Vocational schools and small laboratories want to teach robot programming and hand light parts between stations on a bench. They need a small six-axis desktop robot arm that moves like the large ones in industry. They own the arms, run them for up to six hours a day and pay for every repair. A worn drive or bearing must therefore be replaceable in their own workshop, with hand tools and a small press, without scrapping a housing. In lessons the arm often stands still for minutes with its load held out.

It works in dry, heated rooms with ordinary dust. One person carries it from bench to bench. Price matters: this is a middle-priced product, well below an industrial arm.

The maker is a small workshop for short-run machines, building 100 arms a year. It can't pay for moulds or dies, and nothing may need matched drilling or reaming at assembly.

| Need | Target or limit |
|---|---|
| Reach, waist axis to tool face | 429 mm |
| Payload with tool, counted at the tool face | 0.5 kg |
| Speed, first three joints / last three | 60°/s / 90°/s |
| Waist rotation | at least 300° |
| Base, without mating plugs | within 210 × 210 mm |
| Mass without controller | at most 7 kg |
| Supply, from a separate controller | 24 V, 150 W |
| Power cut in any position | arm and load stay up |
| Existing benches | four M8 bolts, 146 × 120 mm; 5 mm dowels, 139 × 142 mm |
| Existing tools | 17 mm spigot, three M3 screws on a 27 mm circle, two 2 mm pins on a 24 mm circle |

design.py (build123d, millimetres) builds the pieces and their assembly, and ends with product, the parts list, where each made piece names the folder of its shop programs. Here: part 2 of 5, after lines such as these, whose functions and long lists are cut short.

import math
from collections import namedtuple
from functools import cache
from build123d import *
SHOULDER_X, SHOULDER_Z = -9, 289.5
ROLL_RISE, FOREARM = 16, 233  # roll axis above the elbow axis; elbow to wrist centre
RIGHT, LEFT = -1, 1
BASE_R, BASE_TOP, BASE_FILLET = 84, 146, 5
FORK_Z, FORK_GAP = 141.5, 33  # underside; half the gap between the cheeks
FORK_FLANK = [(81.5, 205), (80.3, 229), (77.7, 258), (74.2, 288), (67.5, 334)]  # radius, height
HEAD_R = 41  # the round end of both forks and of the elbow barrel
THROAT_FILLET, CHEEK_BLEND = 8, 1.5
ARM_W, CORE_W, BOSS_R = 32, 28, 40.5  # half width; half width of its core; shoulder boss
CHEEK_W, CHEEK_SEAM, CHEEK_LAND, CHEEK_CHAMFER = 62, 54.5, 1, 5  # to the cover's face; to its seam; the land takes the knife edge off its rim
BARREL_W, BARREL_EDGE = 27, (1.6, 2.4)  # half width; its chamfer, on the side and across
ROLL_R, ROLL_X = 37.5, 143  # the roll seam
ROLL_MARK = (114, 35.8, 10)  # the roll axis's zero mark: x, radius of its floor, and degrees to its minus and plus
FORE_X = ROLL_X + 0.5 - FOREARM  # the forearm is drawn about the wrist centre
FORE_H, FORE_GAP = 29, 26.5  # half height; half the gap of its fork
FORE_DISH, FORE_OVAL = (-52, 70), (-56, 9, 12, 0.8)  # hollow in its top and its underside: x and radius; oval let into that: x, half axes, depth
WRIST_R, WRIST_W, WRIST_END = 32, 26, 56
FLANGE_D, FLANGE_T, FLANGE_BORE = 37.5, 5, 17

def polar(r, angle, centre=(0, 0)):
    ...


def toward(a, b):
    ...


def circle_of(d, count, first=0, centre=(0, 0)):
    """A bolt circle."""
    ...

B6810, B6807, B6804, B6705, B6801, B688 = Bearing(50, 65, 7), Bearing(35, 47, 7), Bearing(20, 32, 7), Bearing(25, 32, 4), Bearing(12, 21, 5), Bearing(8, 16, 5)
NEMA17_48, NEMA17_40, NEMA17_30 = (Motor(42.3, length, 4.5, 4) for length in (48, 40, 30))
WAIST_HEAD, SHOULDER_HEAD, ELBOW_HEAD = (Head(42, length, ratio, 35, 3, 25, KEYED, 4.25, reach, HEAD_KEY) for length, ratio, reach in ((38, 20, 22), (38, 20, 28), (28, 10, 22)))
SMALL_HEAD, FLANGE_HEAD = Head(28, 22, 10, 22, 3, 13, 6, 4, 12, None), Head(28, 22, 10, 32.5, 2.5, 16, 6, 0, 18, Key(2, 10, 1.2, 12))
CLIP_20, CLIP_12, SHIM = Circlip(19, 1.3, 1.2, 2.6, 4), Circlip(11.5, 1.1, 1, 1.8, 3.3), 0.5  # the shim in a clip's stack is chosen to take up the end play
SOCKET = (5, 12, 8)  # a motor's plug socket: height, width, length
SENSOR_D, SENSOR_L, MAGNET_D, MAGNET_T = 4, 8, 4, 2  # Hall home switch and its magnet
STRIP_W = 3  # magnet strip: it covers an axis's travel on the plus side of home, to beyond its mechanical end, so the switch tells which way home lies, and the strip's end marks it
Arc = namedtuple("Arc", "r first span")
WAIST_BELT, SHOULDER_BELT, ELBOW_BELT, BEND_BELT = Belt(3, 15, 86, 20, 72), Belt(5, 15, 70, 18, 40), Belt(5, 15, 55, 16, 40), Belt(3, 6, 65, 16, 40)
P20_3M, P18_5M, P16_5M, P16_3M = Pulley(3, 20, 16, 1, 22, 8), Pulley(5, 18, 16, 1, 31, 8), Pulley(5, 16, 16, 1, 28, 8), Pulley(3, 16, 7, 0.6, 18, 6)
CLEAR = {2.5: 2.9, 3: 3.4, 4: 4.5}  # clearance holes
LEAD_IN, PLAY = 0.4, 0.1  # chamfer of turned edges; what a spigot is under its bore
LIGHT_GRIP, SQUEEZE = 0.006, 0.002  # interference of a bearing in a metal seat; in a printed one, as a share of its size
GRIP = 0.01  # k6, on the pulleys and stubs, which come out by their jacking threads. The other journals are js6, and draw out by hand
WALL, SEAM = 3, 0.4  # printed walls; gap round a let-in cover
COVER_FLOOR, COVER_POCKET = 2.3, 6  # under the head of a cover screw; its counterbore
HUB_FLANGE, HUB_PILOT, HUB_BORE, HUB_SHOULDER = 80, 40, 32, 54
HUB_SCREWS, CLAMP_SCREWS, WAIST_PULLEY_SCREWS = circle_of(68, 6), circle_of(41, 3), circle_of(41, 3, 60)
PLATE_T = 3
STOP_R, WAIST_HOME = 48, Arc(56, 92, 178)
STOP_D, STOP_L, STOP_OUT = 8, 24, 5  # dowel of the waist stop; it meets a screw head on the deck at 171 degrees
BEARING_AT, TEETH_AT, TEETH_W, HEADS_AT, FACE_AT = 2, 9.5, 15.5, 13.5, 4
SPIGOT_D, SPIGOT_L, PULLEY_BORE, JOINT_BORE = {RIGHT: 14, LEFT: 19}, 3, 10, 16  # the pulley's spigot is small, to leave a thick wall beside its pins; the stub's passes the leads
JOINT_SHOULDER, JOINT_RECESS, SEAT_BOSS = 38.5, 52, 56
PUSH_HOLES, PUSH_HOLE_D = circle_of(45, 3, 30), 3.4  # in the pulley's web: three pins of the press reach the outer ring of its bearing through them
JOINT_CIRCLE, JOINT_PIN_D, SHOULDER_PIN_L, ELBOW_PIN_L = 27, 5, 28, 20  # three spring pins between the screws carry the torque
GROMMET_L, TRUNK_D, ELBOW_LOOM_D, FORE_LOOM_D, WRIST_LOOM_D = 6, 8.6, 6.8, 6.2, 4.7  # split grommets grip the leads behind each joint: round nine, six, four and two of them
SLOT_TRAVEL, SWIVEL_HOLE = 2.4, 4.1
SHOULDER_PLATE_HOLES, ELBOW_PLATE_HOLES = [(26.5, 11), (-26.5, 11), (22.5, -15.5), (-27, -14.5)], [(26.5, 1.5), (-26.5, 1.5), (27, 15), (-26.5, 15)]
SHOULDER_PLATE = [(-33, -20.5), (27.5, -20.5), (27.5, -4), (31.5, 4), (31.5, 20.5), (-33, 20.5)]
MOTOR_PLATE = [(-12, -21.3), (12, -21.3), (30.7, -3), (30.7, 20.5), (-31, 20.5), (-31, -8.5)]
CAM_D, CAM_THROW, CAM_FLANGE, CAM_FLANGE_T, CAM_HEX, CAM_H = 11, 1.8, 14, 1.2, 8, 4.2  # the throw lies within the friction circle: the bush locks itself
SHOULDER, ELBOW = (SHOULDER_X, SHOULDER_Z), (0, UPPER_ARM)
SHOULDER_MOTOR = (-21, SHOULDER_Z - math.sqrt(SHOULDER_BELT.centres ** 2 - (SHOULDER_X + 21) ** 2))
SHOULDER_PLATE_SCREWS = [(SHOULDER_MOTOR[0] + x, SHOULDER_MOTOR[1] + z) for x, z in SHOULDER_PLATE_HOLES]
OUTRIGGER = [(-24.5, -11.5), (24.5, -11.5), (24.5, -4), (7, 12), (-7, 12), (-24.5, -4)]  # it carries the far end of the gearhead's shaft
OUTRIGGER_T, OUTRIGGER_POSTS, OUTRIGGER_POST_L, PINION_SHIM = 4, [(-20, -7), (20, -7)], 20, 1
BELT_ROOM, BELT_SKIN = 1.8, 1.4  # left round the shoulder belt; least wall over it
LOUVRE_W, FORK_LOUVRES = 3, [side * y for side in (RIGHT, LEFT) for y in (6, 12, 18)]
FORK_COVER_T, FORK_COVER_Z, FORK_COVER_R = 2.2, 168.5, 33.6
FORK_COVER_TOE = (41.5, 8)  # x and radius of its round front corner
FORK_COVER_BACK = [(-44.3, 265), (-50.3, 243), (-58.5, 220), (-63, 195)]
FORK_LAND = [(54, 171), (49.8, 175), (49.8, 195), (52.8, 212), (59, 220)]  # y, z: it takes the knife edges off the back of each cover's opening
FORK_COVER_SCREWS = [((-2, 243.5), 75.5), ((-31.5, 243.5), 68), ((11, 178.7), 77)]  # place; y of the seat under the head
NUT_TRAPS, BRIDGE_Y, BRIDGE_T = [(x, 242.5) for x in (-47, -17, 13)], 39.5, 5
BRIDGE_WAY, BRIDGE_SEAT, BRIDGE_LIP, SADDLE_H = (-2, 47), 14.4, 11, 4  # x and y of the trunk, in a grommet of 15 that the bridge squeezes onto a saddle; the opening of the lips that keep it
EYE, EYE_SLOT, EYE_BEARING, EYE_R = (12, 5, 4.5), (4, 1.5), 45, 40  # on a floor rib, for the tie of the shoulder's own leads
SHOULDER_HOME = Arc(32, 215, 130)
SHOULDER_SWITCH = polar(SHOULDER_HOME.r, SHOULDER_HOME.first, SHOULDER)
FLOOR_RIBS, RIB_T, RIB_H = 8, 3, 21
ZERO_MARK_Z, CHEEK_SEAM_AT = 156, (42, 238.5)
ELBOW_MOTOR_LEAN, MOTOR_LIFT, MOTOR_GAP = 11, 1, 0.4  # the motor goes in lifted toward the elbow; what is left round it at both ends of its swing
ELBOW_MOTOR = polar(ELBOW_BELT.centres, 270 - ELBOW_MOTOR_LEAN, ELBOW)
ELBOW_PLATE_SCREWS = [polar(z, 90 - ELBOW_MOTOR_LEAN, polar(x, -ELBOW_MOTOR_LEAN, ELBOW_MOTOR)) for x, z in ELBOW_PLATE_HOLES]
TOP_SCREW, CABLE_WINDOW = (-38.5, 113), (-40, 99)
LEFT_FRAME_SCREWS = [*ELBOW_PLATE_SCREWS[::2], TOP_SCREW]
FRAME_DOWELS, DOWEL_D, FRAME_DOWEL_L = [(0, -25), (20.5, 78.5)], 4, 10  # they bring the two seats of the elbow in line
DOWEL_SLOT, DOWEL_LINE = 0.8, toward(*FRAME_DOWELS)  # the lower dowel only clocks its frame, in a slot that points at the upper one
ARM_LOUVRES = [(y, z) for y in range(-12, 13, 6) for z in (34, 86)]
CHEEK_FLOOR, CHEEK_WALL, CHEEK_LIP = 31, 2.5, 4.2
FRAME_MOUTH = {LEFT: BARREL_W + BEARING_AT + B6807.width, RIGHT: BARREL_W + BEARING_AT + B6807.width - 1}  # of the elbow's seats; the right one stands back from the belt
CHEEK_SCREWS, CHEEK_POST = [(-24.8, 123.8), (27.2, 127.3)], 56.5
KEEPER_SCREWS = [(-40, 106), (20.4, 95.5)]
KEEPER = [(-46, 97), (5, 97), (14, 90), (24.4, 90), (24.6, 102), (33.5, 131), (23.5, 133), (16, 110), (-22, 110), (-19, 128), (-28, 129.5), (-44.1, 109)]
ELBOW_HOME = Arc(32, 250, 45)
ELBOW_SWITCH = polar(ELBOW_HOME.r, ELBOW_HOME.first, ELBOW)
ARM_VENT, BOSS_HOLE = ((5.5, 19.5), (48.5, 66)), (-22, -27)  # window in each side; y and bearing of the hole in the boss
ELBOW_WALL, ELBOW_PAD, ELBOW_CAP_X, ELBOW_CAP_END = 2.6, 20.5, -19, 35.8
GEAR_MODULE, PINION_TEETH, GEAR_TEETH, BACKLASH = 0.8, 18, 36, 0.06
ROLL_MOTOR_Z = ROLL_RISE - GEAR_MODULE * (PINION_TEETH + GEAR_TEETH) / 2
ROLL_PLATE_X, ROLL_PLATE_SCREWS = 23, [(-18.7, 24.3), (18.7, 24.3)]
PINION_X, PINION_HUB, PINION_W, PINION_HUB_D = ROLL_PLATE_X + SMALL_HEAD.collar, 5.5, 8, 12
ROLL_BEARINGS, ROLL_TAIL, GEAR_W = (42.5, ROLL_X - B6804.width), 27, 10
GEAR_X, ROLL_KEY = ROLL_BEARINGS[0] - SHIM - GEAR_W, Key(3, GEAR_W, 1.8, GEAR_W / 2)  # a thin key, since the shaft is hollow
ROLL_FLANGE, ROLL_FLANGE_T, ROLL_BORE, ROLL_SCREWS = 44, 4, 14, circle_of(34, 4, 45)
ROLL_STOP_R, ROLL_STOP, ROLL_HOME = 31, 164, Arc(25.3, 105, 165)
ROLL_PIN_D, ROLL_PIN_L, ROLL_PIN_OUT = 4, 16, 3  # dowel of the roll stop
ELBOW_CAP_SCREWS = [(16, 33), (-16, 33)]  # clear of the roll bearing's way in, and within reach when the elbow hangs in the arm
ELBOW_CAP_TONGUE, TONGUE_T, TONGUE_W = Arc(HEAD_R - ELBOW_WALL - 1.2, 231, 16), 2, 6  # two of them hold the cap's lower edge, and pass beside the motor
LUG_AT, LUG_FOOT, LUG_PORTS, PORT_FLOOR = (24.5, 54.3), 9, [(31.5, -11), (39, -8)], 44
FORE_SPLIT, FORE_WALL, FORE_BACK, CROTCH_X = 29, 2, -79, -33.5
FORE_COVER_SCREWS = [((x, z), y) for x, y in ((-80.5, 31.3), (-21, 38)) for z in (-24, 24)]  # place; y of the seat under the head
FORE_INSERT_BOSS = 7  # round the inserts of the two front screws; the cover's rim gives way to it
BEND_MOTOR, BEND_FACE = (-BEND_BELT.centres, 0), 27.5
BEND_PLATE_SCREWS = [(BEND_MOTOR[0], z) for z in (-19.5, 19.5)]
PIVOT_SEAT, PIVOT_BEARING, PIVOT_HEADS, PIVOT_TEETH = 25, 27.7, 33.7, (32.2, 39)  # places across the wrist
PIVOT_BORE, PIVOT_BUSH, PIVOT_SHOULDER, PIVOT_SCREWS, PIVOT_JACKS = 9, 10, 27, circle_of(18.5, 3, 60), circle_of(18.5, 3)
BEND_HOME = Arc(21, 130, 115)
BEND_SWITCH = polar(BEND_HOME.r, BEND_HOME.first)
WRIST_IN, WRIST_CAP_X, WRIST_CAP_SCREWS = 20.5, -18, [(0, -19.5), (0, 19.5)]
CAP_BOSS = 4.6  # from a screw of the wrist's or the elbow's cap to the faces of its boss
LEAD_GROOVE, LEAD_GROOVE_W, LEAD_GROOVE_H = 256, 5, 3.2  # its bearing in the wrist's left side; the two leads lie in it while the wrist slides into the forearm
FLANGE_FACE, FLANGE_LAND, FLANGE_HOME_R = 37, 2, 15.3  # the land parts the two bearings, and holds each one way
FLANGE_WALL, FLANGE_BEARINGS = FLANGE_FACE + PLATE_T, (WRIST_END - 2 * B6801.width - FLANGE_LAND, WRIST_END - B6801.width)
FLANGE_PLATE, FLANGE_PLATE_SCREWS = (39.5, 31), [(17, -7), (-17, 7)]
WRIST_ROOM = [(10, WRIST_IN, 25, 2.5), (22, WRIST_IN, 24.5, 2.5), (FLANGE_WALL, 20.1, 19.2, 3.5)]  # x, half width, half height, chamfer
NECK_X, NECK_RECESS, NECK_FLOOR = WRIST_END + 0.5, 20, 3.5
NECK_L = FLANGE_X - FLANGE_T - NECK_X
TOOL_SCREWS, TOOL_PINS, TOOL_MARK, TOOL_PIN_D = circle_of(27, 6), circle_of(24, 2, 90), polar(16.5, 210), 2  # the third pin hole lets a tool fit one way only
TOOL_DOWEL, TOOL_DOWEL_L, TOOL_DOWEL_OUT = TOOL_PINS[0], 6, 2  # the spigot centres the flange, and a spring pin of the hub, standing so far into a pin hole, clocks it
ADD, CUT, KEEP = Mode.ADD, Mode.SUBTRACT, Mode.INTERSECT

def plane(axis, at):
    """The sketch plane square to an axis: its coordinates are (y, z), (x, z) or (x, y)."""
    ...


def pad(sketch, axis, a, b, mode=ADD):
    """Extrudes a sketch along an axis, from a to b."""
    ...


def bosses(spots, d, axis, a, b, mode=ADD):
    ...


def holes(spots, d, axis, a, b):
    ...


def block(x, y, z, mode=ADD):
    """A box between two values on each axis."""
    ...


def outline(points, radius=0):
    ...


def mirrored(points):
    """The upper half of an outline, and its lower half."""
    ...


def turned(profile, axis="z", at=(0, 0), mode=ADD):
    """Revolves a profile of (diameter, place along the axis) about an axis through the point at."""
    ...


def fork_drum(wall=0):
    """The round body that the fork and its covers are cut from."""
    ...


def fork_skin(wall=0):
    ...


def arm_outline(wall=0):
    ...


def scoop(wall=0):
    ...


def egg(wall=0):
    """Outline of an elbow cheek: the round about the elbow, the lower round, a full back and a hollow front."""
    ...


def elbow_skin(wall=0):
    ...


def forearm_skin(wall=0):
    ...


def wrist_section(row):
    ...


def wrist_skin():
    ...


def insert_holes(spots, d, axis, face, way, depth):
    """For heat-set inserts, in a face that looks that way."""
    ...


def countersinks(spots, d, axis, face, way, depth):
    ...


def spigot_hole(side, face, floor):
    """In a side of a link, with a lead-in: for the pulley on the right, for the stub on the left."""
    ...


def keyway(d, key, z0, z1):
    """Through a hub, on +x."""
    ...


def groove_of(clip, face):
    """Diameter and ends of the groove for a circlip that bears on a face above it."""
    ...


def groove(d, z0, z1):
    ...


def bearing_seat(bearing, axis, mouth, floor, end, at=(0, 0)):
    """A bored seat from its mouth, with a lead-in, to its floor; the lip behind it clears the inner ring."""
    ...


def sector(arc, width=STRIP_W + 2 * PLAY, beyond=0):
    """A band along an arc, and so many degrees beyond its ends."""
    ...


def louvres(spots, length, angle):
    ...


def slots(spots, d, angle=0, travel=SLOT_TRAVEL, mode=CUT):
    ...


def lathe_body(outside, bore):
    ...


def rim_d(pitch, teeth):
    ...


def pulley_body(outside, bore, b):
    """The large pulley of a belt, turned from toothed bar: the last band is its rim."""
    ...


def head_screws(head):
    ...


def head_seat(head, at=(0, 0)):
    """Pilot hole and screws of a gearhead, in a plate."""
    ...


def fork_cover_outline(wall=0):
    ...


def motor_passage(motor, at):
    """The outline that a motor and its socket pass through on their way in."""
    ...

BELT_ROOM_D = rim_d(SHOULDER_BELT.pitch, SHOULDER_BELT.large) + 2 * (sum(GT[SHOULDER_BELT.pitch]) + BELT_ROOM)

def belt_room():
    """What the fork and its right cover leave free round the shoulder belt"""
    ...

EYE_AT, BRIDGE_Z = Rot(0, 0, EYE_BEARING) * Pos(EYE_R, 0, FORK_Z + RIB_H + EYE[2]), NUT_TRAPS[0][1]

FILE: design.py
def make_shoulder_fork():
    inner, head, haunch = FORK_GAP + WALL, ARM_W + BEARING_AT + B6807.width, THROAT_FILLET + 0.5 - FORK_GAP
    with BuildPart() as rebate:
        pad(fork_cover_outline(-SEAM), "y", -90, 90)
        add(fork_drum(FORK_COVER_T + 0.2), mode=CUT)
    with BuildPart() as bulkhead:  # carries the motor
        pad(outline([(-inner, FORK_Z + 3), (6 - inner, FORK_Z + 3), (6 - inner, 162.5), (haunch, 169), (haunch, 236), (-inner, 236)]), "x", -58, 16)
        pad(outline([(-BASE_R, 182), (-58, 195), (-58, 236), (-BASE_R, 236)]), "y", -inner, haunch)  # it runs out into the back of the hump
        add(fork_skin(1.5), mode=KEEP)
    with BuildPart() as ribs:  # they lead the arm's moment from the skirt to the hub
        with BuildSketch() as star:
            with PolarLocations(HUB_PILOT / 2 + RIB_T, FLOOR_RIBS):
                Rectangle(BASE_R, RIB_T, align=(Align.MIN, Align.CENTER))
            Circle(FORK_FLANK[0][0] - 2, mode=KEEP)
        pad(star.sketch, "z", FORK_Z + 3, FORK_Z + RIB_H)
        bosses([(STOP_R, 0)], 2 * STOP_D, "z", FORK_Z + 3, FORK_Z + RIB_H)
        pad(sector(WAIST_HOME, STRIP_W + 4, 2), "z", FORK_Z + 2, FORK_Z + WALL + 1.5)
        with Locations(EYE_AT * Pos(0, 0, -EYE[2])):
            Box(*EYE, align=(Align.CENTER, Align.CENTER, Align.MIN))
            Box(EYE_SLOT[0], EYE[1], EYE_SLOT[1], align=(Align.CENTER, Align.CENTER, Align.MIN), mode=CUT)
    with BuildPart() as saddle:  # of the trunk's grommet
        x, half = BRIDGE_WAY[0], BRIDGE_SEAT / 2 - 2 * PLAY
        block((x - half, x + half), (BRIDGE_Y - 1, BRIDGE_Y + SADDLE_H), (BRIDGE_Z - GROMMET_L / 2 + PLAY, BRIDGE_Z + GROMMET_L / 2 - PLAY))
        holes([BRIDGE_WAY], BRIDGE_SEAT, "z", BRIDGE_Z - GROMMET_L, BRIDGE_Z + GROMMET_L)
    with BuildPart() as fork:
        add(fork_skin())
        add(fork_skin(WALL), mode=CUT)
        add(rebate.part, mode=CUT)
        for side in (RIGHT, LEFT):
            pad(fork_cover_outline(2.2), "y", side * 44, side * 90, CUT)
            holes([SHOULDER], 2 * FORK_COVER_R - 1, "y", side * 44, side * 90)
            pad(outline([(side * y, z) for y, z in FORK_LAND]), "x", -BASE_R, FORK_COVER_BACK[-1][0] + FORK_COVER_TOE[1], CUT)
        pad(Pos(*SHOULDER_MOTOR) * offset(outline(SHOULDER_PLATE, 3), 0.3), "y", -44, -90, CUT)
        add(belt_room(), mode=CUT)
        with BuildSketch() as ledge:  # at the back of the head it gives way to the belt
            with Locations(SHOULDER):
                Circle(BELT_ROOM_D / 2)
            with Locations((SHOULDER_X, SHOULDER_Z + 26)):
                Rectangle(BELT_ROOM_D, BELT_ROOM_D, align=Align.MAX, mode=KEEP)
            add(fork_cover_outline(-SEAM), mode=KEEP)
        pad(ledge.sketch, "y", -44, -90, CUT)
        pad(louvres([(y, 163) for y in FORK_LOUVRES], 26, 90), "x", -90, -70, CUT)  # air for the motor, in at the back of the skirt and out behind the hump
        pad(louvres([(-52, y) for y in FORK_LOUVRES], 28, 0), "z", 200, 230, CUT)
        pad(motor_passage(NEMA17_48, SHOULDER_MOTOR), "y", 44, 90, CUT)
        block((NUT_TRAPS[0][0] - 4.2, NUT_TRAPS[2][0] + 4.1), (BRIDGE_Y, 90), (BRIDGE_Z - 5.5, BRIDGE_Z + 5.5), CUT)
        add(bulkhead.part)
        with BuildSketch() as way:
            slots([SHOULDER_MOTOR], SHOULDER_HEAD.d + 1.6, 90, 2, ADD)
        pad(way.sketch, "y", -inner, haunch, CUT)
        insert_holes(SHOULDER_PLATE_SCREWS, 4, "y", -inner, -1, 9.5)
        for side in (RIGHT, LEFT):
            bosses([SHOULDER], 2 * HEAD_R - 4, "y", side * (inner - 1), side * (head - 1))
            bosses([SHOULDER], SEAT_BOSS, "y", side * inner, side * head)
            bearing_seat(B6807, "y", side * head, side * (ARM_W + BEARING_AT), side * FORK_GAP, SHOULDER)
            (x, z), y = FORK_COVER_SCREWS[2]
            bosses([(x, z)], 8, "y", side * 66, side * (y - COVER_FLOOR))
            pad(outline([(side * 66, z), (side * (y - COVER_FLOOR), z), (side * (y - COVER_FLOOR), 164.5), (side * 78, 164.5), (side * 78, 150), (side * 66, 168)]), "x", x - 4, x + 4)
            insert_holes([(x, z)], 3, "y", side * (y - COVER_FLOOR), side, 6)
        for (x, z), y in FORK_COVER_SCREWS[:2]:  # posts inside the belt's loop
            bosses([(x, z)], 7, "y", 1 - inner, COVER_FLOOR - y)
            insert_holes([(x, z)], 3, "y", COVER_FLOOR - y, -1, 4.5)
        (x, z), _ = FORK_COVER_SCREWS[1]  # the rear one steps aside for the belt's teeth
        edge = -ARM_W - TEETH_AT - TEETH_W
        bosses([(x + BELT_ROOM, z)], 7, "y", 1 - inner, edge - 3)
        pad(outline([(x - 4, -inner), (x - 3.5 + BELT_ROOM, -inner - 2), (x - 3.5 + BELT_ROOM, edge - 1), (x - 4, edge - 3)]), "z", z - 4, z + 4, CUT)
        block((NUT_TRAPS[0][0] - 5.5, NUT_TRAPS[2][0] + 14.5), (inner - 1, BRIDGE_Y), (BRIDGE_Z - 6, BRIDGE_Z + 6))
        add(saddle.part)
        with BuildSketch() as traps:
            with Locations(*NUT_TRAPS):
                RegularPolygon(3.6, 6, major_radius=False, rotation=30)
        pad(traps.sketch, "y", FORK_GAP, FORK_GAP + 4, CUT)
        holes(NUT_TRAPS, CLEAR[4], "y", FORK_GAP, BRIDGE_Y)
        holes([SHOULDER_SWITCH], SENSOR_D + PLAY, "y", FORK_GAP, head)
        bosses([(0, 0)], HUB_FLANGE, "z", FORK_Z + 3, FORK_Z + 9)  # seat of the waist hub
        add(ribs.part)
        turned([(0, FORK_Z), (HUB_PILOT + 1.2, FORK_Z), (HUB_PILOT + 0.2, FORK_Z + 0.5), (HUB_PILOT + 0.2, FORK_Z + 9), (0, FORK_Z + 9)], mode=CUT)
        insert_holes(HUB_SCREWS, 4, "z", FORK_Z, -1, 8)
        holes([(STOP_R, 0)], STOP_D + PLAY, "z", FORK_Z, FORK_Z + STOP_L - STOP_OUT)
        pad(sector(WAIST_HOME), "z", FORK_Z, FORK_Z + MAGNET_T, CUT)
        for y, w, h in ((-1, 1.4, 9), (-8.5, 4, 1.4), (7, 5, 1.4), (7, 1.4, 6)):  # zero mark of the waist, between its minus and plus
            block((FORK_FLANK[0][0] - 1.2, 90), (y - w / 2, y + w / 2), (ZERO_MARK_Z - h / 2, ZERO_MARK_Z + h / 2), CUT)
        y, z = CHEEK_SEAM_AT  # parting mark on the left cheek
        pad(outline([(y, z), (80, z), (80, z + 0.8), (y + 0.8, z + 0.8), (y + 0.8, z + 15), (y, z + 15)]), "x", 28.6, 34, CUT)
    return fork.part


def fork_cover(side):
    with BuildPart() as cover:
        pad(fork_cover_outline(), "y", side * 40, side * 90)
        add(fork_drum(FORK_COVER_T), mode=CUT)
        if side == RIGHT:
            add(belt_room(), mode=CUT)
        for spot, y in FORK_COVER_SCREWS:
            bosses([spot], 9, "y", side * (y - COVER_FLOOR), side * 88)
        add(fork_drum(), mode=KEEP)
        for spot, y in FORK_COVER_SCREWS:
            holes([spot], CLEAR[3], "y", side * (y - COVER_FLOOR), side * y)
            holes([spot], COVER_POCKET, "y", side * y, side * 90)
    return cover.part


def make_right_fork_cover():
    return fork_cover(RIGHT)


def make_left_fork_cover():
    return fork_cover(LEFT)


def make_cable_bridge():  # grips the harness and carries the left cover
    (x0, z), _, (x1, _) = NUT_TRAPS
    foot, top = BRIDGE_Y + BRIDGE_T, BRIDGE_WAY[1] + BRIDGE_SEAT / 2 + WALL
    with BuildPart() as bridge:
        pad(outline([(x0 - 3.7, BRIDGE_Y), (x1 + 3.7, BRIDGE_Y), (x1 + 3.7, foot), (x1 - 4, foot), (x1 - 4, top), (-13, top), (-13, foot), (x0 - 3.7, foot)]), "z", z - 5, z + 5)
        for d, half in ((BRIDGE_LIP, 5), (BRIDGE_SEAT, GROMMET_L / 2 + PLAY)):
            with BuildSketch() as arch:
                slots([(BRIDGE_WAY[0], BRIDGE_WAY[1] - 5)], d, 90, 10, ADD)
            pad(arch.sketch, "z", z - half, z + half, CUT)
        for (x, post_z), y in FORK_COVER_SCREWS[:2]:
            block((x - 4, x + 4), (top - 1 if x > -13 else foot - 1, y - COVER_FLOOR), (z - 5, z + 5))
            insert_holes([(x, post_z)], 3, "y", y - COVER_FLOOR, 1, 6)
        holes(NUT_TRAPS, CLEAR[4], "y", BRIDGE_Y, foot)
    return bridge.part


JOURNAL = (B6807.bore + GRIP, 0, BEARING_AT + B6807.width)
JOINT_PULLEY = ([(SPIGOT_D[RIGHT] - PLAY, -SPIGOT_L, 0), JOURNAL, (JOINT_SHOULDER, JOURNAL[2], TEETH_AT), (rim_d(5, SHOULDER_BELT.large), TEETH_AT, TEETH_AT + TEETH_W)],
                [(PULLEY_BORE, -SPIGOT_L, HEADS_AT), (JOINT_RECESS, HEADS_AT, TEETH_AT + TEETH_W)])
CABLE_STUB = [(SPIGOT_D[LEFT] - PLAY, -SPIGOT_L, 0), JOURNAL, (JOINT_SHOULDER, JOURNAL[2], HEADS_AT)], [(JOINT_BORE, -SPIGOT_L, HEADS_AT)]
JOINT_PINS = circle_of(JOINT_CIRCLE, 3, 90)


def make_joint_pulley():
    with BuildPart() as pulley:
        pulley_body(*JOINT_PULLEY, SHOULDER_BELT)
        holes(circle_of(JOINT_CIRCLE, 6), CLEAR[4], "z", 0, HEADS_AT)
        holes(JOINT_PINS, JOINT_PIN_D, "z", 0, HEADS_AT)
        holes(PUSH_HOLES, PUSH_HOLE_D, "z", TEETH_AT, HEADS_AT)
        holes(circle_of(JOINT_CIRCLE, 3, 30), 4, "z", 0, HEADS_AT)  # M4, for screws that jack it out of its bearing
    return pulley.part


def make_cable_stub():
    with BuildPart() as stub:
        lathe_body(*CABLE_STUB)
        holes(circle_of(JOINT_CIRCLE, 3), CLEAR[4], "z", 0, HEADS_AT)
        holes(circle_of(JOINT_CIRCLE, 2, 90), 4, "z", 0, HEADS_AT)  # M4, for jacking screws
    return stub.part


def swing_plate(edge, spots, screw, head):
    """A motor plate, drawn in the middle of its swing."""
    pivot, (x, y), *clamps = spots
    with BuildSketch() as shape:
        add(outline(edge, 3))
        slots([(x + CAM_THROW - CAM_D / 2, y)], CAM_D + PLAY, 0, CAM_D)
        for spot in clamps:
            slots([spot], CLEAR[screw], toward(pivot, spot) + 90, 2 * CAM_THROW * math.dist(pivot, spot) / (pivot[0] - x))
    pad(shape.sketch, "z", 0, PLATE_T)
    holes([pivot], SWIVEL_HOLE, "z", 0, PLATE_T)
    head_seat(head)


def make_motor_plate():  # of the elbow
    with BuildPart() as plate:
        swing_plate(MOTOR_PLATE, ELBOW_PLATE_HOLES, 3, ELBOW_HEAD)
    return plate.part


def make_shoulder_motor_plate():
    with BuildPart() as plate:
        swing_plate(SHOULDER_PLATE, SHOULDER_PLATE_HOLES, 4, SHOULDER_HEAD)
        countersinks(OUTRIGGER_POSTS, 4, "z", 0, -1, PLATE_T)
    return plate.part


TENSION_CAM, CAM_HOLE = ([(CAM_D, 0.2 - PLATE_T, 0), (CAM_FLANGE, 0, CAM_H)], None), (-CAM_THROW, 0)


def make_tension_cam():  # turned by its hexagon to tension a belt; its flange then clamps the plate
    with BuildPart() as cam:
        lathe_body(*TENSION_CAM)
        with BuildSketch() as around:
            Circle(CAM_FLANGE)
            with Locations(CAM_HOLE):
                RegularPolygon(CAM_HEX / 2, 6, major_radius=False, rotation=30, mode=CUT)
        pad(around.sketch, "z", CAM_FLANGE_T, CAM_H, CUT)
        holes([CAM_HOLE], SWIVEL_HOLE, "z", -PLATE_T, CAM_H)
    return cam.part


def make_outrigger(bore=B688.od - LIGHT_GRIP):  # its screws are tightened once it has found its place on the shaft
    with BuildPart() as plate:
        pad(outline(OUTRIGGER, 3), "z", 0, OUTRIGGER_T)
        holes([(0, 0)], bore, "z", 0, OUTRIGGER_T)
        holes(OUTRIGGER_POSTS, CLEAR[4], "z", 0, OUTRIGGER_T)
    return plate.part


# ======================================================================== Upper arm: a core between two side frames, each with an elbow cheek
PULLEY_SCREWS, PULLEY_PINS, STUB_SCREWS = circle_of(JOINT_CIRCLE, 6, 30), circle_of(JOINT_CIRCLE, 3), circle_of(JOINT_CIRCLE, 3, 30)
PIN_DEPTH = SHOULDER_PIN_L - HEADS_AT - ARM_W + CORE_W + 1  # of the holes in the core


def motor_sweep(socket):
    """What the elbow motor sweeps as the cam swings its plate from end to end, and on its way in"""
    pivot, cam = ELBOW_PLATE_HOLES[:2]
    swing, half, short = CAM_THROW / math.dist(pivot, cam), NEMA17_40.side / 2, NEMA17_40.side / 2 - NEMA17_40.corner
    plug = [(-half, SOCKET[1] / 2), (-half - SOCKET[0], SOCKET[1] / 2)] * socket
    swept = [(x + math.copysign(swing * abs(z - pivot[1]), x), z + math.copysign(max(swing * (pivot[0] - x), MOTOR_LIFT * (z > 0)), z))
             for x, z in mirrored([(half, short), (short, half), (-short, half), (-half, short), *plug])]
    with BuildSketch() as sweep:
        add(outline(swept))
        offset(amount=MOTOR_GAP)
    return Pos(*ELBOW_MOTOR) * Rot(0, 0, -ELBOW_MOTOR_LEAN) * sweep.sketch


def make_arm_core():
    with BuildPart() as room:
        pad(arm_outline(WALL), "y", -CORE_W, CORE_W)
        scoop(WALL)
        bosses([(0, 0)], 39, "y", -CORE_W, CORE_W, CUT)  # hub, ribs and screw columns
        with BuildSketch() as front:  # one column for the motor plate's two screws and the dowel between them
            for (x, z), d in zip([*ELBOW_PLATE_SCREWS[::2], (ELBOW_PLATE_SCREWS[2][0], 100)], (9.4, 7.4, 7.4)):
                slots([(x + 7.5, z)], d, travel=15, mode=ADD)
            make_hull()
        pad(front.sketch, "y", -CORE_W, CORE_W, CUT)
        with BuildSketch() as top:
            with Locations(TOP_SCREW, polar(7, 146, TOP_SCREW), polar(10, 200, TOP_SCREW)):
                Circle(3.7)
            make_hull()
        pad(top.sketch, "y", -CORE_W, CORE_W, CUT)
        with BuildSketch() as rear:
            for (x, z), d in zip([*ELBOW_PLATE_SCREWS[1::2], polar(9, -32, TOP_SCREW)], (9.4, 7.4, 7.4)):
                slots([(x - 9, z)], d, travel=18, mode=ADD)
            make_hull()
        pad(rear.sketch, "y", -CORE_W, 12 - CORE_W, CUT)
        bosses(FRAME_DOWELS[:1], DOWEL_D + 5, "y", -CORE_W, CORE_W, CUT)
        for angle in (-10, 200, 270):
            with Locations(Rot(0, -angle, 0) * Pos(32, 0, 0)):
                Box(30, 2 * CORE_W, 2.4, mode=CUT)
    with BuildPart() as core:
        pad(arm_outline(), "y", -CORE_W, CORE_W)
        scoop()
        add(room.part, mode=CUT)
        with BuildSketch() as motor:
            with Locations(Pos(*ELBOW_MOTOR) * Rot(0, 0, -ELBOW_MOTOR_LEAN) * Pos(0, 7)):
                RectangleRounded(NEMA17_40.side + 1, NEMA17_40.side + 15, 5)
            add(motor_sweep(socket=False))
        pad(motor.sketch, "y", -CORE_W, CORE_W, CUT)
        pad(outline([(-30, 111), (-40, 117), (-46, 117), (-46, 125), (-30, 125)]), "y", -16, 16, CUT)  # room for the elbow's back when it is stretched
        holes([(0, 0)], SPIGOT_D[LEFT] + 0.2, "y", -12, CORE_W)  # blind: the hub is solid between the pins
        pad(outline([(6.5, 0), (6.5, 15), (8.5, 20), (-8.5, 20), (-6.5, 15), (-6.5, 0)]), "y", -8, CORE_W, CUT)  # the harness leaves the hub here
        insert_holes(PULLEY_SCREWS, 4, "y", -CORE_W, -1, 10)
        insert_holes(STUB_SCREWS, 4, "y", CORE_W, 1, 10)
        insert_holes(ELBOW_PLATE_SCREWS[:2], 4, "y", -CORE_W, -1, 10.5)
        insert_holes([*ELBOW_PLATE_SCREWS[2:], TOP_SCREW], 3, "y", -CORE_W, -1, 8)
        holes(PULLEY_PINS, JOINT_PIN_D, "y", -CORE_W, PIN_DEPTH - CORE_W)
        for side in (RIGHT, LEFT):
            holes(FRAME_DOWELS, DOWEL_D, "y", side * CORE_W, side * (CORE_W - PIN_DEPTH))
        pad(louvres(ARM_LOUVRES, 24, 90), "x", -60, -43, CUT)  # air for the elbow motor
        insert_holes(LEFT_FRAME_SCREWS, 3, "y", CORE_W, 1, 8)
        with Locations(Pos(0, BOSS_HOLE[0], 0) * Rot(0, 90 - BOSS_HOLE[1], 0) * Pos(0, 0, BOSS_R)):
            Cylinder(3.5, 10, mode=CUT)
    return core.part

def side_frame(side):
    head = FRAME_MOUTH[side]
    with BuildPart() as side_plate:
        pad(arm_outline(), "y", side * CORE_W, side * ARM_W)
        chamfer([e for e in side_plate.edges() if abs((e @ 0.5).Y) > ARM_W - 0.1 and (e @ 0.5).Z < 90], 1)
        block(ARM_VENT[0], (side * CORE_W, side * ARM_W), ARM_VENT[1], CUT)
    with BuildPart() as frame:
        add(side_plate.part)
        pad(egg(), "y", side * CORE_W, side * CHEEK_SEAM)
        pad(egg(CHEEK_WALL), "y", side * CHEEK_FLOOR, side * CHEEK_SEAM, CUT)
        bosses([ELBOW], 2 * HEAD_R - 4, "y", side * (CHEEK_FLOOR - 1), side * head)
        holes(FRAME_DOWELS[1:], DOWEL_D, "y", side * CORE_W, side * ARM_W)
        with BuildSketch() as slot:
            slots(FRAME_DOWELS[:1], DOWEL_D, DOWEL_LINE, DOWEL_SLOT, ADD)
        pad(slot.sketch, "y", side * CORE_W, side * ARM_W, CUT)
        bearing_seat(B6807, "y", side * head, side * (BARREL_W + BEARING_AT), side * CORE_W, ELBOW)
        spigot_hole(side, ARM_W, CORE_W)
        if side == RIGHT:  # belt side
            bosses(KEEPER_SCREWS, 7, "y", 1 - CHEEK_FLOOR, PLATE_T - CHEEK_POST)
            for x, z in KEEPER_SCREWS:
                block((x, x + math.copysign(8.3, x)), (1 - CHEEK_FLOOR, 3 - CHEEK_SEAM), (z - 1.2, z + 1.2))
            insert_holes(KEEPER_SCREWS, 3, "y", PLATE_T - CHEEK_POST, -1, 6)
            with BuildSketch() as way:
                slots([ELBOW_MOTOR], ELBOW_HEAD.d + 1, 90 - ELBOW_MOTOR_LEAN, mode=ADD)
            pad(way.sketch, "y", -CORE_W, -CHEEK_FLOOR, CUT)
            holes(ELBOW_PLATE_SCREWS[:2], SWIVEL_HOLE, "y", -CORE_W, -CHEEK_FLOOR)
            holes([*ELBOW_PLATE_SCREWS[2:], TOP_SCREW], CLEAR[3], "y", -CORE_W, -CHEEK_FLOOR)
            holes(PULLEY_PINS, JOINT_PIN_D, "y", -CORE_W, -ARM_W)
            holes(PULLEY_SCREWS, CLEAR[4], "y", -CORE_W, -ARM_W)
        else:  # cable side
            bosses(CHEEK_SCREWS, 7, "y", head - 1, CHEEK_POST)
            insert_holes(CHEEK_SCREWS, 3, "y", CHEEK_POST, 1, 6)
            pad(motor_sweep(socket=True), "y", CORE_W, 39, CUT)
            holes([CABLE_WINDOW], 14, "y", CORE_W, CHEEK_FLOOR)
            holes(LEFT_FRAME_SCREWS, CLEAR[3], "y", CORE_W, CHEEK_FLOOR)
            holes(STUB_SCREWS, CLEAR[4], "y", CORE_W, ARM_W)
            holes([ELBOW_SWITCH], SENSOR_D + PLAY, "y", CORE_W, head)
            pad(sector(SHOULDER_HOME), "y", ARM_W - MAGNET_T, ARM_W, CUT)
    return frame.part


def make_right_arm_frame():
    return side_frame(RIGHT)


def make_left_arm_frame():
    return side_frame(LEFT)


def cheek_cover(side):
    seam, face, floor = side * CHEEK_SEAM, side * CHEEK_W, side * (CHEEK_W - CHEEK_WALL)
    with BuildPart() as cover:
        loft([plane("y", y) * egg(wall) for y, wall in ((seam, 0), (seam + side * CHEEK_LAND, 0), (face, CHEEK_CHAMFER))], ruled=True)
        pad(egg(CHEEK_WALL + 0.2), "y", seam - side * 2, seam)  # locating lip
        loft([plane("y", y) * egg(wall) for y, wall in ((seam - side * 2, CHEEK_LIP), (side * (CHEEK_POST + 0.5), CHEEK_LIP), (floor, CHEEK_LIP + 2.5))], ruled=True, mode=CUT)
        bosses(CHEEK_SCREWS, 9, "y", side * CHEEK_POST, floor + side)
        holes(CHEEK_SCREWS, CLEAR[3], "y", side * CHEEK_POST, face)
        holes(CHEEK_SCREWS, COVER_POCKET, "y", side * (CHEEK_POST + COVER_FLOOR), face)
        if side == RIGHT:  # the lip gives way to the belt keeper
            holes(KEEPER_SCREWS[1:], 11.5, "y", seam + 2, -CHEEK_POST - 0.5)
            holes(KEEPER_SCREWS[1:], 15, "y", seam + 2, seam)
    return cover.part


def make_right_cheek_cover():
    return cheek_cover(RIGHT)


def make_left_cheek_cover():
    return cheek_cover(LEFT)


def make_belt_keeper():  # keeps the belt on the large pulley and takes the cover's screws
    with BuildPart() as keeper:
        pad(outline(KEEPER, 3), "z", 0, PLATE_T)
        countersinks(KEEPER_SCREWS, 3, "z", PLATE_T, 1, PLATE_T)
        holes(CHEEK_SCREWS, 3, "z", 0, PLATE_T)  # M3
    return keeper.part


# ======================================================================== Elbow housing and roll drive
ROLL = (0, ROLL_RISE)
ROLL_SWITCH = polar(ROLL_HOME.r, ROLL_HOME.first + ROLL_HOME.span, ROLL)


def make_elbow_housing():
    inner, floor = BARREL_W - ELBOW_WALL, ROLL_PLATE_X + PLATE_T
    rear, front = ROLL_BEARINGS
    with BuildPart() as rear_room:  # the motor's room in the barrel
        add(elbow_skin(ELBOW_WALL))
        block((-50, floor), (-inner - 1, inner + 1), (-50, 60), KEEP)
        block((-50, ELBOW_CAP_X), (-inner, inner), (-50, 50))
        for side in (RIGHT, LEFT):
            bosses([(0, 0)], 36, "y", side * ELBOW_PAD, side * BARREL_W, CUT)
        bosses(PULLEY_PINS, JOINT_PIN_D + 7, "y", -ELBOW_PAD, -BARREL_W, CUT)
        pad(sector(ELBOW_HOME, STRIP_W + 4, 4), "y", inner - 1.5, BARREL_W, CUT)
        for y, z in ELBOW_CAP_SCREWS:
            pad(outline([(ELBOW_CAP_X, z * 0.9), (ELBOW_CAP_X + 8, z * 0.9), (ELBOW_CAP_X + 19, z * 1.2), (ELBOW_CAP_X, z * 1.2)]), "y", y - 4, y + 4, CUT)
    with BuildPart() as front_room:  # the nose, with a roof that prints without support
        add(elbow_skin(ELBOW_WALL))
        turned([(0, rear + 9), (27, rear + 9), (90, rear + 41), (90, front + 2), (39, front + 2), (39, front - 2.5), (0, front - 2.5)], "x", ROLL, KEEP)
    with BuildPart() as elbow:
        add(elbow_skin())
        x, z = LUG_AT  # lug for tool lines
        for (y0, y1), r, rise, foot in (((-10, 3), 3, 0, 9), ((3, 10), 3.8, 1.5, 5.5)):
            with BuildSketch() as lug:
                with BuildLine():
                    top = CenterArc((x, z + rise), r, 20, 140)
                    Polyline(top @ 1, (x - foot, z - LUG_FOOT), (x + foot, z - LUG_FOOT), top @ 0)
                make_face()
            pad(lug.sketch, "y", y0, y1)
        holes([LUG_AT], 3, "y", -11, 11)
        holes(LUG_PORTS, 4.5, "z", PORT_FLOOR, 60)  # blind
        add(rear_room.part, mode=CUT)
        add(front_room.part, mode=CUT)
        bearing_seat(B6804, "x", ROLL_X, front, front - 3, ROLL)
        holes([ROLL], B6804.od + 0.8, "x", floor, rear)  # gear chamber
        holes([(0, ROLL_MOTOR_Z)], 18, "x", floor, PINION_X + PINION_HUB + PINION_W + 0.7)
        bearing_seat(B6804, "x", rear, rear + B6804.width, rear + 10, ROLL)
        insert_holes(ROLL_PLATE_SCREWS, 3, "x", floor, -1, 7)
        insert_holes(ELBOW_CAP_SCREWS, 3, "x", ELBOW_CAP_X, -1, 6)
        holes([(0, 37)], 5, "x", floor, rear + 24)  # way of the home switch's lead
        for side in (RIGHT, LEFT):
            spigot_hole(side, BARREL_W, ELBOW_PAD)
        block((-6.5, 6.5), (ELBOW_PAD, inner), (0, 20), CUT)  # the harness rises here
        insert_holes(PULLEY_SCREWS, 4, "y", -BARREL_W, -1, BARREL_W - ELBOW_PAD)
        insert_holes(STUB_SCREWS, 4, "y", BARREL_W, 1, BARREL_W - ELBOW_PAD)
        holes(PULLEY_PINS, JOINT_PIN_D, "y", -BARREL_W, -ELBOW_PAD)
        pad(sector(ELBOW_HOME), "y", BARREL_W - MAGNET_T, BARREL_W, CUT)
        holes([ROLL_SWITCH], SENSOR_D + PLAY, "x", front - 3, ROLL_X)
        with BuildSketch() as track:  # the roll stop's pin runs here
            with BuildLine() as middle:
                CenterArc(ROLL, ROLL_STOP_R, 90 - ROLL_STOP + 1, 2 * ROLL_STOP - 2)
            SlotArc(middle.wire(), ROLL_PIN_D + 1)
        pad(track.sketch, "x", ROLL_X - ROLL_PIN_OUT, ROLL_X, CUT)
        x, r, apart = ROLL_MARK
        for side, w, length in ((0, 1.2, 8), (RIGHT, 3.5, 1.2), (LEFT, 4, 1.2), (LEFT, 1.2, 4)):  # zero mark of the roll axis, between its minus and plus
            with Locations(Pos(x, *ROLL) * Rot(-side * apart, 0, 0)):
                block((-length / 2, length / 2), (-w / 2, w / 2), (r, r + 3), CUT)
    return elbow.part


def barrel_cap(radius, wall, half_width, x, screws, boss=CAP_BOSS):
    """A strip of a barrel behind x, with a boss so far to each side of each screw."""
    with BuildPart() as cap:
        block((-radius, x), (-half_width, half_width), (-radius, radius))
        holes([(0, 0)], 2 * (radius - wall), "y", -half_width, half_width)
        for y, z in screws:
            block((-radius, x), (y - boss, y + boss), (z - math.copysign(CAP_BOSS, z), math.copysign(radius, z)))
        bosses([(0, 0)], 2 * radius, "y", -half_width, half_width, KEEP)
        holes(screws, CLEAR[3], "x", -radius, x)
        holes(screws, COVER_POCKET, "x", -radius, x - COVER_FLOOR)
    return cap.part


def make_elbow_cap():
    half, (r, first, span) = BARREL_W - ELBOW_WALL - 0.2, ELBOW_CAP_TONGUE
    with BuildPart() as cap:
        add(barrel_cap(HEAD_R, ELBOW_WALL - 0.3, half, ELBOW_CAP_X, ELBOW_CAP_SCREWS, half))  # the two bosses run together as a rib
        for side in (RIGHT, LEFT):
            for arc in (Arc(r + TONGUE_T / 2, first, span / 2), ELBOW_CAP_TONGUE):  # root and tongue
                pad(sector(arc, TONGUE_T), "y", side * (half - TONGUE_W), side * half)
        block((-HEAD_R, 0), (-half, half), (-ELBOW_CAP_END, ELBOW_CAP_END), KEEP)  # takes the knife edge off both ends
    return cap.part


ROLL_PLATE = [(-13, -21), (13, -21), (20, -8), (20, 17.5), (23, 21.5), (23, 29.2), (-23, 29.2), (-23, 21.5), (-20, 17.5), (-20, -8)]
ROLL_HEAD_SCREWS = [(y, z + ROLL_MOTOR_Z) for y, z in head_screws(SMALL_HEAD)]


def make_roll_motor_plate():
    with BuildPart() as plate:
        with BuildSketch():
            add(outline(ROLL_PLATE, 3))
            slots(ROLL_PLATE_SCREWS, CLEAR[3], 90, travel=1)  # to set the mesh of the gears
        extrude(amount=PLATE_T)
        holes([(0, ROLL_MOTOR_Z)], SMALL_HEAD.pilot + 0.1, "z", 0, PLATE_T)
        holes([(0, ROLL_RISE + 1)], 18, "z", 0, PLATE_T)
        countersinks(ROLL_HEAD_SCREWS, 3, "z", PLATE_T, 1, PLATE_T)
    return plate.part


ROLL_END = ROLL_TAIL - ROLL_X - 0.5  # the shaft is drawn from the back of its flange
ROLL_SHAFT = [(B6804.bore, ROLL_END, -0.5), (23.5, -0.5, 0), (ROLL_FLANGE - PLAY, 0, ROLL_FLANGE_T)], [(ROLL_BORE, ROLL_END, ROLL_FLANGE_T)]
ROLL_SEAT = ROLL_END + ROLL_BEARINGS[0] - ROLL_TAIL
ROLL_GROOVE, ROLL_KEY_END = groove_of(CLIP_20, ROLL_SEAT - SHIM - GEAR_W), ROLL_SEAT - SHIM  # the circlip keeps key, gear, shim and bearings
ROLL_RELIEF = (B6804.bore - 0.4, ROLL_SEAT + B6804.width + 2, -B6804.width - 2.5)  # the shaft slides through the front bearing on this


def make_roll_shaft():
    with BuildPart() as shaft:
        lathe_body(*ROLL_SHAFT)
        groove(*ROLL_GROOVE)
        d, z0, z1 = ROLL_RELIEF
        turned([(d, z0), (d + 0.8, z0 - 2), (d + 0.8, z1 + 2), (d, z1)], mode=CUT)
        countersinks(ROLL_SCREWS, 3, "z", 0, -1, ROLL_FLANGE_T)
        with BuildSketch() as slot:  # open at the end, so that the key slides in after the gear
            start, end = ROLL_END - ROLL_KEY.w, ROLL_KEY_END - ROLL_KEY.w / 2
            slots([(0, (start + end) / 2)], ROLL_KEY.w, 90, end - start, ADD)
        pad(slot.sketch, "x", B6804.bore / 2 - ROLL_KEY.sunk, B6804.bore, CUT)
    return shaft.part


def tooth_gaps(teeth):
    """The gaps of an involute spur gear, pressure angle 20, with a tooth on +x."""
    r = GEAR_MODULE * teeth / 2
    base, root, tip = r * math.cos(math.radians(20)), r - 1.25 * GEAR_MODULE, r + 1.3 * GEAR_MODULE
    involute = lambda at: math.tan(a := math.acos(min(base / at, 1))) - a
    half = lambda at: math.degrees((math.pi * GEAR_MODULE / 2 + BACKLASH) / (2 * r) + involute(at) - involute(r))
    radii = [max(base, root + 0.3) + (tip - max(base, root + 0.3)) * k / 3 for k in range(4)]
    with BuildSketch() as gaps:
        with BuildLine():
            for s in (1, -1):
                Spline(*(polar(at, s * half(at)) for at in radii))
                Line(polar(root, s * 0.7 * half(radii[0])), polar(radii[0], s * half(radii[0])))
            Line(*(polar(root, s * 0.7 * half(radii[0])) for s in (1, -1)))
            Line(*(polar(tip, s * half(tip)) for s in (1, -1)))
        make_face()
    return Sketch([Rot(0, 0, 360 * (k + 0.5) / teeth) * gaps.sketch.face() for k in range(teeth)])


ROLL_GEAR = [(GEAR_MODULE * (GEAR_TEETH + 2), 0, GEAR_W)], [(B6804.bore, 0, GEAR_W)]
ROLL_PINION = [(PINION_HUB_D, 0, PINION_HUB), (GEAR_MODULE * (PINION_TEETH + 2), PINION_HUB, PINION_HUB + PINION_W)], [(SMALL_HEAD.shaft, 0, PINION_HUB + PINION_W)]


def make_roll_gear():
    with BuildPart() as gear:
        lathe_body(*ROLL_GEAR)
        pad(tooth_gaps(GEAR_TEETH), "z", 0, GEAR_W, CUT)
        keyway(B6804.bore, ROLL_KEY, 0, GEAR_W)  # under a tooth
    return gear.part


def make_roll_pinion():
    with BuildPart() as pinion:
        lathe_body(*ROLL_PINION)
        pad(tooth_gaps(PINION_TEETH), "z", PINION_HUB, PINION_HUB + PINION_W, CUT)
        holes([(0, PINION_HUB / 2)], 3, "x", 0, PINION_HUB_D)  # M3 set screw
    return pinion.part


# ======================================================================== Forearm, wrist and flange
PIVOT_OUT = PIVOT_BEARING + B6705.width
FORE_COVER_INSERTS = [(spot, min(y - COVER_FLOOR, PIVOT_OUT)) for spot, y in FORE_COVER_SCREWS]


def make_forearm():
    with BuildPart() as cheeks:  # they stand into the covers and locate them
        block((CROTCH_X - 2, 0), (-PIVOT_OUT, PIVOT_OUT), (-40, 40))
        bosses([(0, 0)], 2 * (WRIST_R - 1.4), "y", -PIVOT_OUT, PIVOT_OUT)
        add(forearm_skin(FORE_WALL + 0.2), mode=KEEP)
    with BuildPart() as forearm:
        add(forearm_skin())
        block((FORE_X, 40), (-FORE_SPLIT, FORE_SPLIT), (-40, 40), KEEP)
        add(cheeks.part)
        for spot, y in FORE_COVER_INSERTS[2:]:
            bosses([spot], FORE_INSERT_BOSS, "y", -y, y)
        (dish_x, dish_r), (oval_x, *oval, oval_depth) = FORE_DISH, FORE_OVAL
        with BuildSketch() as mark:
            with Locations((oval_x, 0)):
                Ellipse(*oval)
        for side in (1, -1):
            with Locations(Pos(dish_x, 0, side * (FORE_H + dish_r + 0.2)) * Rot(90, 0, 0)):
                Sphere(dish_r, mode=CUT)
            pad(mark.sketch, "z", side * (FORE_H - oval_depth), side * ROLL_R, CUT)
        pad(outline(mirrored([(40, 31), (CROTCH_X - 3.6, 31), (CROTCH_X, 12)])), "y", -FORE_GAP, FORE_GAP, CUT)
        bay = mirrored([(CROTCH_X - 2.2, 13), (CROTCH_X - 4.8, 26), (FORE_BACK + 6, 26), (FORE_BACK, 19)])
        pad(outline(bay), "y", 5 - BEND_FACE, FORE_SPLIT, CUT)  # the motor's bay
        pad(outline(bay), "y", -BEND_FACE, -FORE_SPLIT, CUT)
        with BuildSketch() as way:
            slots([(BEND_MOTOR[0] + 0.3, 0)], SMALL_HEAD.d + 1, travel=1.6, mode=ADD)
        pad(way.sketch, "y", -BEND_FACE, 5 - BEND_FACE, CUT)
        insert_holes(BEND_PLATE_SCREWS, 3, "y", -BEND_FACE, -1, 5)
        turned([(0, FORE_X), (ROLL_FLANGE + 1.2, FORE_X), (ROLL_FLANGE + 0.2, FORE_X + 0.5), (ROLL_FLANGE + 0.2, FORE_X + ROLL_FLANGE_T), (ROLL_BORE + 2, FORE_X + ROLL_FLANGE_T),
                (ROLL_BORE + 8, FORE_BACK), (0, FORE_BACK)], "x", mode=CUT)
        insert_holes(ROLL_SCREWS, 3, "x", FORE_X + ROLL_FLANGE_T, -1, FORE_BACK - FORE_X - ROLL_FLANGE_T)
        pad(sector(ROLL_HOME), "x", FORE_X, FORE_X + MAGNET_T, CUT)
        holes([(0, ROLL_STOP_R)], ROLL_PIN_D + PLAY, "x", FORE_X, FORE_X + ROLL_PIN_L - ROLL_PIN_OUT)
        for side in (RIGHT, LEFT):
            bearing_seat(B6705, "y", side * PIVOT_OUT, side * PIVOT_BEARING, side * FORE_GAP)
            for spot, y in FORE_COVER_INSERTS:
                insert_holes([spot], 3, "y", side * y, side, 4.4)
        holes([BEND_SWITCH], SENSOR_D + PLAY, "y", FORE_GAP, PIVOT_OUT)
    return forearm.part


def make_forearm_cover():
    """The left one; turned over, it closes the right side."""
    with BuildPart() as room:
        add(forearm_skin(FORE_WALL))
        block((FORE_X + 2, 40), (FORE_SPLIT - 1, 60), (-40, 40), KEEP)
        for spot, y in FORE_COVER_INSERTS:
            bosses([spot], 9, "y", y, 60, CUT)
    with BuildPart() as relief:  # over the bend motor's pulley
        bosses([BEND_MOTOR], P16_3M.rim + SLOT_TRAVEL + 3, "y", FORE_SPLIT, 60)
        add(forearm_skin(FORE_WALL - 0.8), mode=KEEP)
    with BuildPart() as cover:
        add(forearm_skin())
        block((FORE_X, 40), (FORE_SPLIT, 60), (-40, 40), KEEP)
        add(room.part, mode=CUT)
        add(relief.part, mode=CUT)
        for spot, y in FORE_COVER_INSERTS[2:]:
            holes([spot], FORE_INSERT_BOSS + SEAM, "y", FORE_SPLIT, y)
        for spot, y in FORE_COVER_SCREWS:
            holes([spot], CLEAR[3], "y", FORE_SPLIT, y)
            holes([spot], COVER_POCKET, "y", y, 60)
    return cover.part


BEND_PLATE = [(-8, -24), (8, -24), (15, -9), (15, 9), (8, 24), (-8, 24), (-15, 9), (-15, -9)]


def make_bend_motor_plate():
    with BuildPart() as plate:
        with BuildSketch():
            add(outline(BEND_PLATE, 3))
            slots([(0, z) for _, z in BEND_PLATE_SCREWS], CLEAR[3])
        extrude(amount=PLATE_T)
        holes([(0, 0)], SMALL_HEAD.pilot + 0.1, "z", 0, PLATE_T)
        countersinks(head_screws(SMALL_HEAD), 3, "z", PLATE_T, 1, PLATE_T)
    return plate.part


WRIST_PULLEY = ([(B6705.bore + GRIP, PIVOT_SEAT, PIVOT_OUT), (PIVOT_SHOULDER, PIVOT_OUT, PIVOT_TEETH[0]), (rim_d(3, BEND_BELT.large), *PIVOT_TEETH)],
                [(PIVOT_BORE, PIVOT_SEAT, PIVOT_HEADS), (29, PIVOT_HEADS, PIVOT_TEETH[1])])
WRIST_STUB = [(B6705.bore + GRIP, PIVOT_SEAT, PIVOT_OUT), (PIVOT_SHOULDER, PIVOT_OUT, PIVOT_HEADS)], [(PIVOT_BUSH, PIVOT_SEAT, PIVOT_HEADS)]


def make_wrist_pulley():
    with BuildPart() as pulley:
        pulley_body(*WRIST_PULLEY, BEND_BELT)
        countersinks(PIVOT_SCREWS, 3, "z", PIVOT_HEADS, 1, PIVOT_HEADS - PIVOT_SEAT)
        holes(PIVOT_JACKS, 3, "z", PIVOT_SEAT, PIVOT_HEADS)  # M3, for jacking screws
    return pulley.part


def make_wrist_stub():
    with BuildPart() as stub:
        lathe_body(*WRIST_STUB)
        countersinks(PIVOT_SCREWS, 3, "z", PIVOT_HEADS, 1, PIVOT_HEADS - PIVOT_SEAT)
        holes(PIVOT_JACKS, 3, "z", PIVOT_SEAT, PIVOT_HEADS)  # M3, for jacking screws
    return stub.part


def make_wrist_body():
    with BuildPart() as room:
        bosses([(0, 0)], 2 * WRIST_R - 5, "y", -WRIST_IN, WRIST_IN)
        block((WRIST_ROOM[0][0], WRIST_R), (-WRIST_W, WRIST_W), (-WRIST_R, WRIST_R), CUT)
        loft([wrist_section(row) for row in WRIST_ROOM], ruled=True)
        block((-40, WRIST_CAP_X), (-WRIST_IN, WRIST_IN), (-40, 40))
        for y, z in WRIST_CAP_SCREWS:
            pad(outline([(WRIST_CAP_X, z * 0.82), (WRIST_CAP_X + 8, z * 0.82), (WRIST_CAP_X + 23, z * 1.56), (WRIST_CAP_X, z * 1.56)]), "y", y - 4, y + 4, CUT)
    with BuildPart() as wrist:
        add(wrist_skin())
        add(room.part, mode=CUT)
        rear, front = FLANGE_BEARINGS
        bearing_seat(B6801, "x", WRIST_END, front, front - FLANGE_LAND)
        bearing_seat(B6801, "x", FLANGE_WALL, rear + B6801.width, front)
        insert_holes(FLANGE_PLATE_SCREWS, 3, "x", FLANGE_WALL, -1, 6)
        holes([(FLANGE_HOME_R, 0)], SENSOR_D + PLAY, "x", FLANGE_WALL, WRIST_END)
        for side in (RIGHT, LEFT):
            holes([(0, 0)], B6705.bore + 0.2, "y", side * PIVOT_SEAT, side * WRIST_W)
            insert_holes(PIVOT_SCREWS, 3, "y", side * PIVOT_SEAT, side, PIVOT_SEAT - WRIST_IN)
        turned([(0, WRIST_IN), (PIVOT_BORE + 2.4, WRIST_IN), (PIVOT_BORE, WRIST_IN + 1.2), (PIVOT_BORE, WRIST_W), (0, WRIST_W)], "y", mode=CUT)
        block((0, 11), (WRIST_IN - 1, WRIST_IN + 3), (-3, 3), CUT)  # way of the home switch's lead
        with BuildSketch() as way:
            slots([polar(WRIST_R / 2, LEAD_GROOVE)], LEAD_GROOVE_W, LEAD_GROOVE, WRIST_R, ADD)
        pad(way.sketch, "y", WRIST_W - LEAD_GROOVE_H, WRIST_W, CUT)
        pad(sector(BEND_HOME), "y", WRIST_W - MAGNET_T, WRIST_W, CUT)
        insert_holes(WRIST_CAP_SCREWS, 3, "x", WRIST_CAP_X, -1, 6)
    return wrist.part


def make_wrist_cap():
    return barrel_cap(WRIST_R, 2.2, WRIST_IN - 0.2, WRIST_CAP_X, WRIST_CAP_SCREWS)


def make_flange_motor_plate():  # its screws are tightened once the gearhead's shaft has found its place in the hub
    with BuildPart() as plate:
        with BuildSketch():
            RectangleRounded(*FLANGE_PLATE, 2)
            for y, z in [*FLANGE_PLATE_SCREWS, (FLANGE_HOME_R, 0)]:  # open slots: for the two screws, and for the home switch's lead
                slots([(y + math.copysign(3, y), z)], CLEAR[3], travel=6)
        extrude(amount=PLATE_T)
        head_seat(FLANGE_HEAD)
    return plate.part


NECK_GROOVE = groove_of(CLIP_12, FLANGE_BEARINGS[0] - SHIM - NECK_X)
NECK_END = NECK_GROOVE[1] - 1.2
FLANGE_HUB = [(B6801.bore, NECK_END, -0.5), (14.5, -0.5, 0), (FLANGE_D, 0, NECK_L)], [(FLANGE_HEAD.shaft, NECK_END, NECK_FLOOR), (NECK_RECESS, NECK_FLOOR, NECK_L)]
NECK_MAGNET = polar(FLANGE_HOME_R, 30)


def make_flange_hub():
    with BuildPart() as hub:
        lathe_body(*FLANGE_HUB)
        holes(TOOL_SCREWS, 3, "z", 0, NECK_L)  # M3; two long screws in them jack the hub out of its bearings
        groove(*NECK_GROOVE)
        keyway(FLANGE_HEAD.shaft, FLANGE_HEAD.key, NECK_END, NECK_FLOOR)
        holes([TOOL_DOWEL], TOOL_PIN_D, "z", 0, NECK_L)
        holes([NECK_MAGNET], MAGNET_D + PLAY, "z", 0, MAGNET_T)
    return hub.part


TOOL_FLANGE = [(NECK_RECESS - PLAY, -1.5, 0), (FLANGE_D, 0, FLANGE_T)], [(FLANGE_BORE, -1.5, FLANGE_T)]
TOOL_POCKET, TOOL_POCKET_D = 3.2, 6.5  # DIN 974 for M3


def make_tool_flange():
    with BuildPart() as flange:
        lathe_body(*TOOL_FLANGE)
        holes(TOOL_SCREWS, CLEAR[3], "z", 0, FLANGE_T)
        holes(TOOL_SCREWS, TOOL_POCKET_D, "z", FLANGE_T - TOOL_POCKET, FLANGE_T)
        holes([*TOOL_PINS, TOOL_MARK], TOOL_PIN_D, "z", 0, FLANGE_T)
    return flange.part


# ======================================================================== Bought parts, drawn simply to their sizes
def hexagon(flats, z0, z1, mode=CUT):
    with BuildSketch() as shape:
        RegularPolygon(flats / 2, 6, major_radius=False)
    pad(shape.sketch, "z", z0, z1, mode)


def screw(d, length, head, key, socket):
    with BuildPart() as part:
        turned([(0, -length), (0.77 * d, -length), (d, 0.12 * d - length), *head, (0, head[-1][1])])
        hexagon(key, head[-1][1] - socket, head[-1][1])
    return part.part


@cache
def cap_screw(d, length):  # ISO 4762
    head, key = {2.5: (4.5, 2), 3: (5.5, 2.5), 4: (7, 3)}[d]
    return screw(d, length, [(d, 0), (head, 0), (head, 0.9 * d), (0.9 * head, d)], key, 0.55 * d)


@cache
def button_screw(d, length):  # ISO 7380
    return screw(d, length, [(d, 0), (1.9 * d, 0), (1.9 * d, 0.1 * d), (1.55 * d, 0.37 * d), (0.9 * d, 0.55 * d)], d / 2 + 0.5, 0.35 * d)


@cache
def sunk_screw(d, length):  # ISO 10642
    return screw(d, length, [(d, -0.62 * d), (2.24 * d, 0)], {2.5: 1.5, 3: 2, 4: 2.5}[d], 0.4 * d)


@cache
def set_screw(d, length):  # ISO 4026
    return screw(d, length, [(d, 0)], d / 2, 0.4 * length)


@cache
def tube(outside, bore, z0, z1):
    with BuildPart() as part:
        turned([(bore, z0), (outside, z0), (outside, z1), (bore, z1)])
    return part.part


def insert(d, length):
    return tube(d + 1, d, -length, 0)


@cache
def plug(d, length, edge=0.2):
    """A magnet, or the barrel of a home switch."""
    with BuildPart() as part:
        turned([(0, 0), (d - 2 * edge, 0), (d, edge), (d, length - edge), (d - 2 * edge, length), (0, length)])
    return part.part


def dowel(d, length):  # ISO 2338
    return plug(d, length, d / 10)


@cache
def spring_pin(d, length):  # ISO 13337, drawn as its hole closes it; the slot is on +x
    with BuildPart() as pin:
        turned([(d - 1, 0), (d - 0.5, 0), (d, -0.75), (d, 0.75 - length), (d - 0.5, -length), (d - 1, -length)])
        block((0, d), (-0.25, 0.25), (-length, 0), CUT)
    return pin.part


@cache
def spacer(flats, length, d, depth, stud=0):
    """A hexagon nut or standoff, tapped from the top, and below too or with a stud there."""
    with BuildPart() as part:
        hexagon(flats, 0, length, ADD)
        holes([(0, 0)], d, "z", length - depth, length)
        bosses([(0, 0)], d, "z", 0, -stud or depth, ADD if stud else CUT)
    return part.part
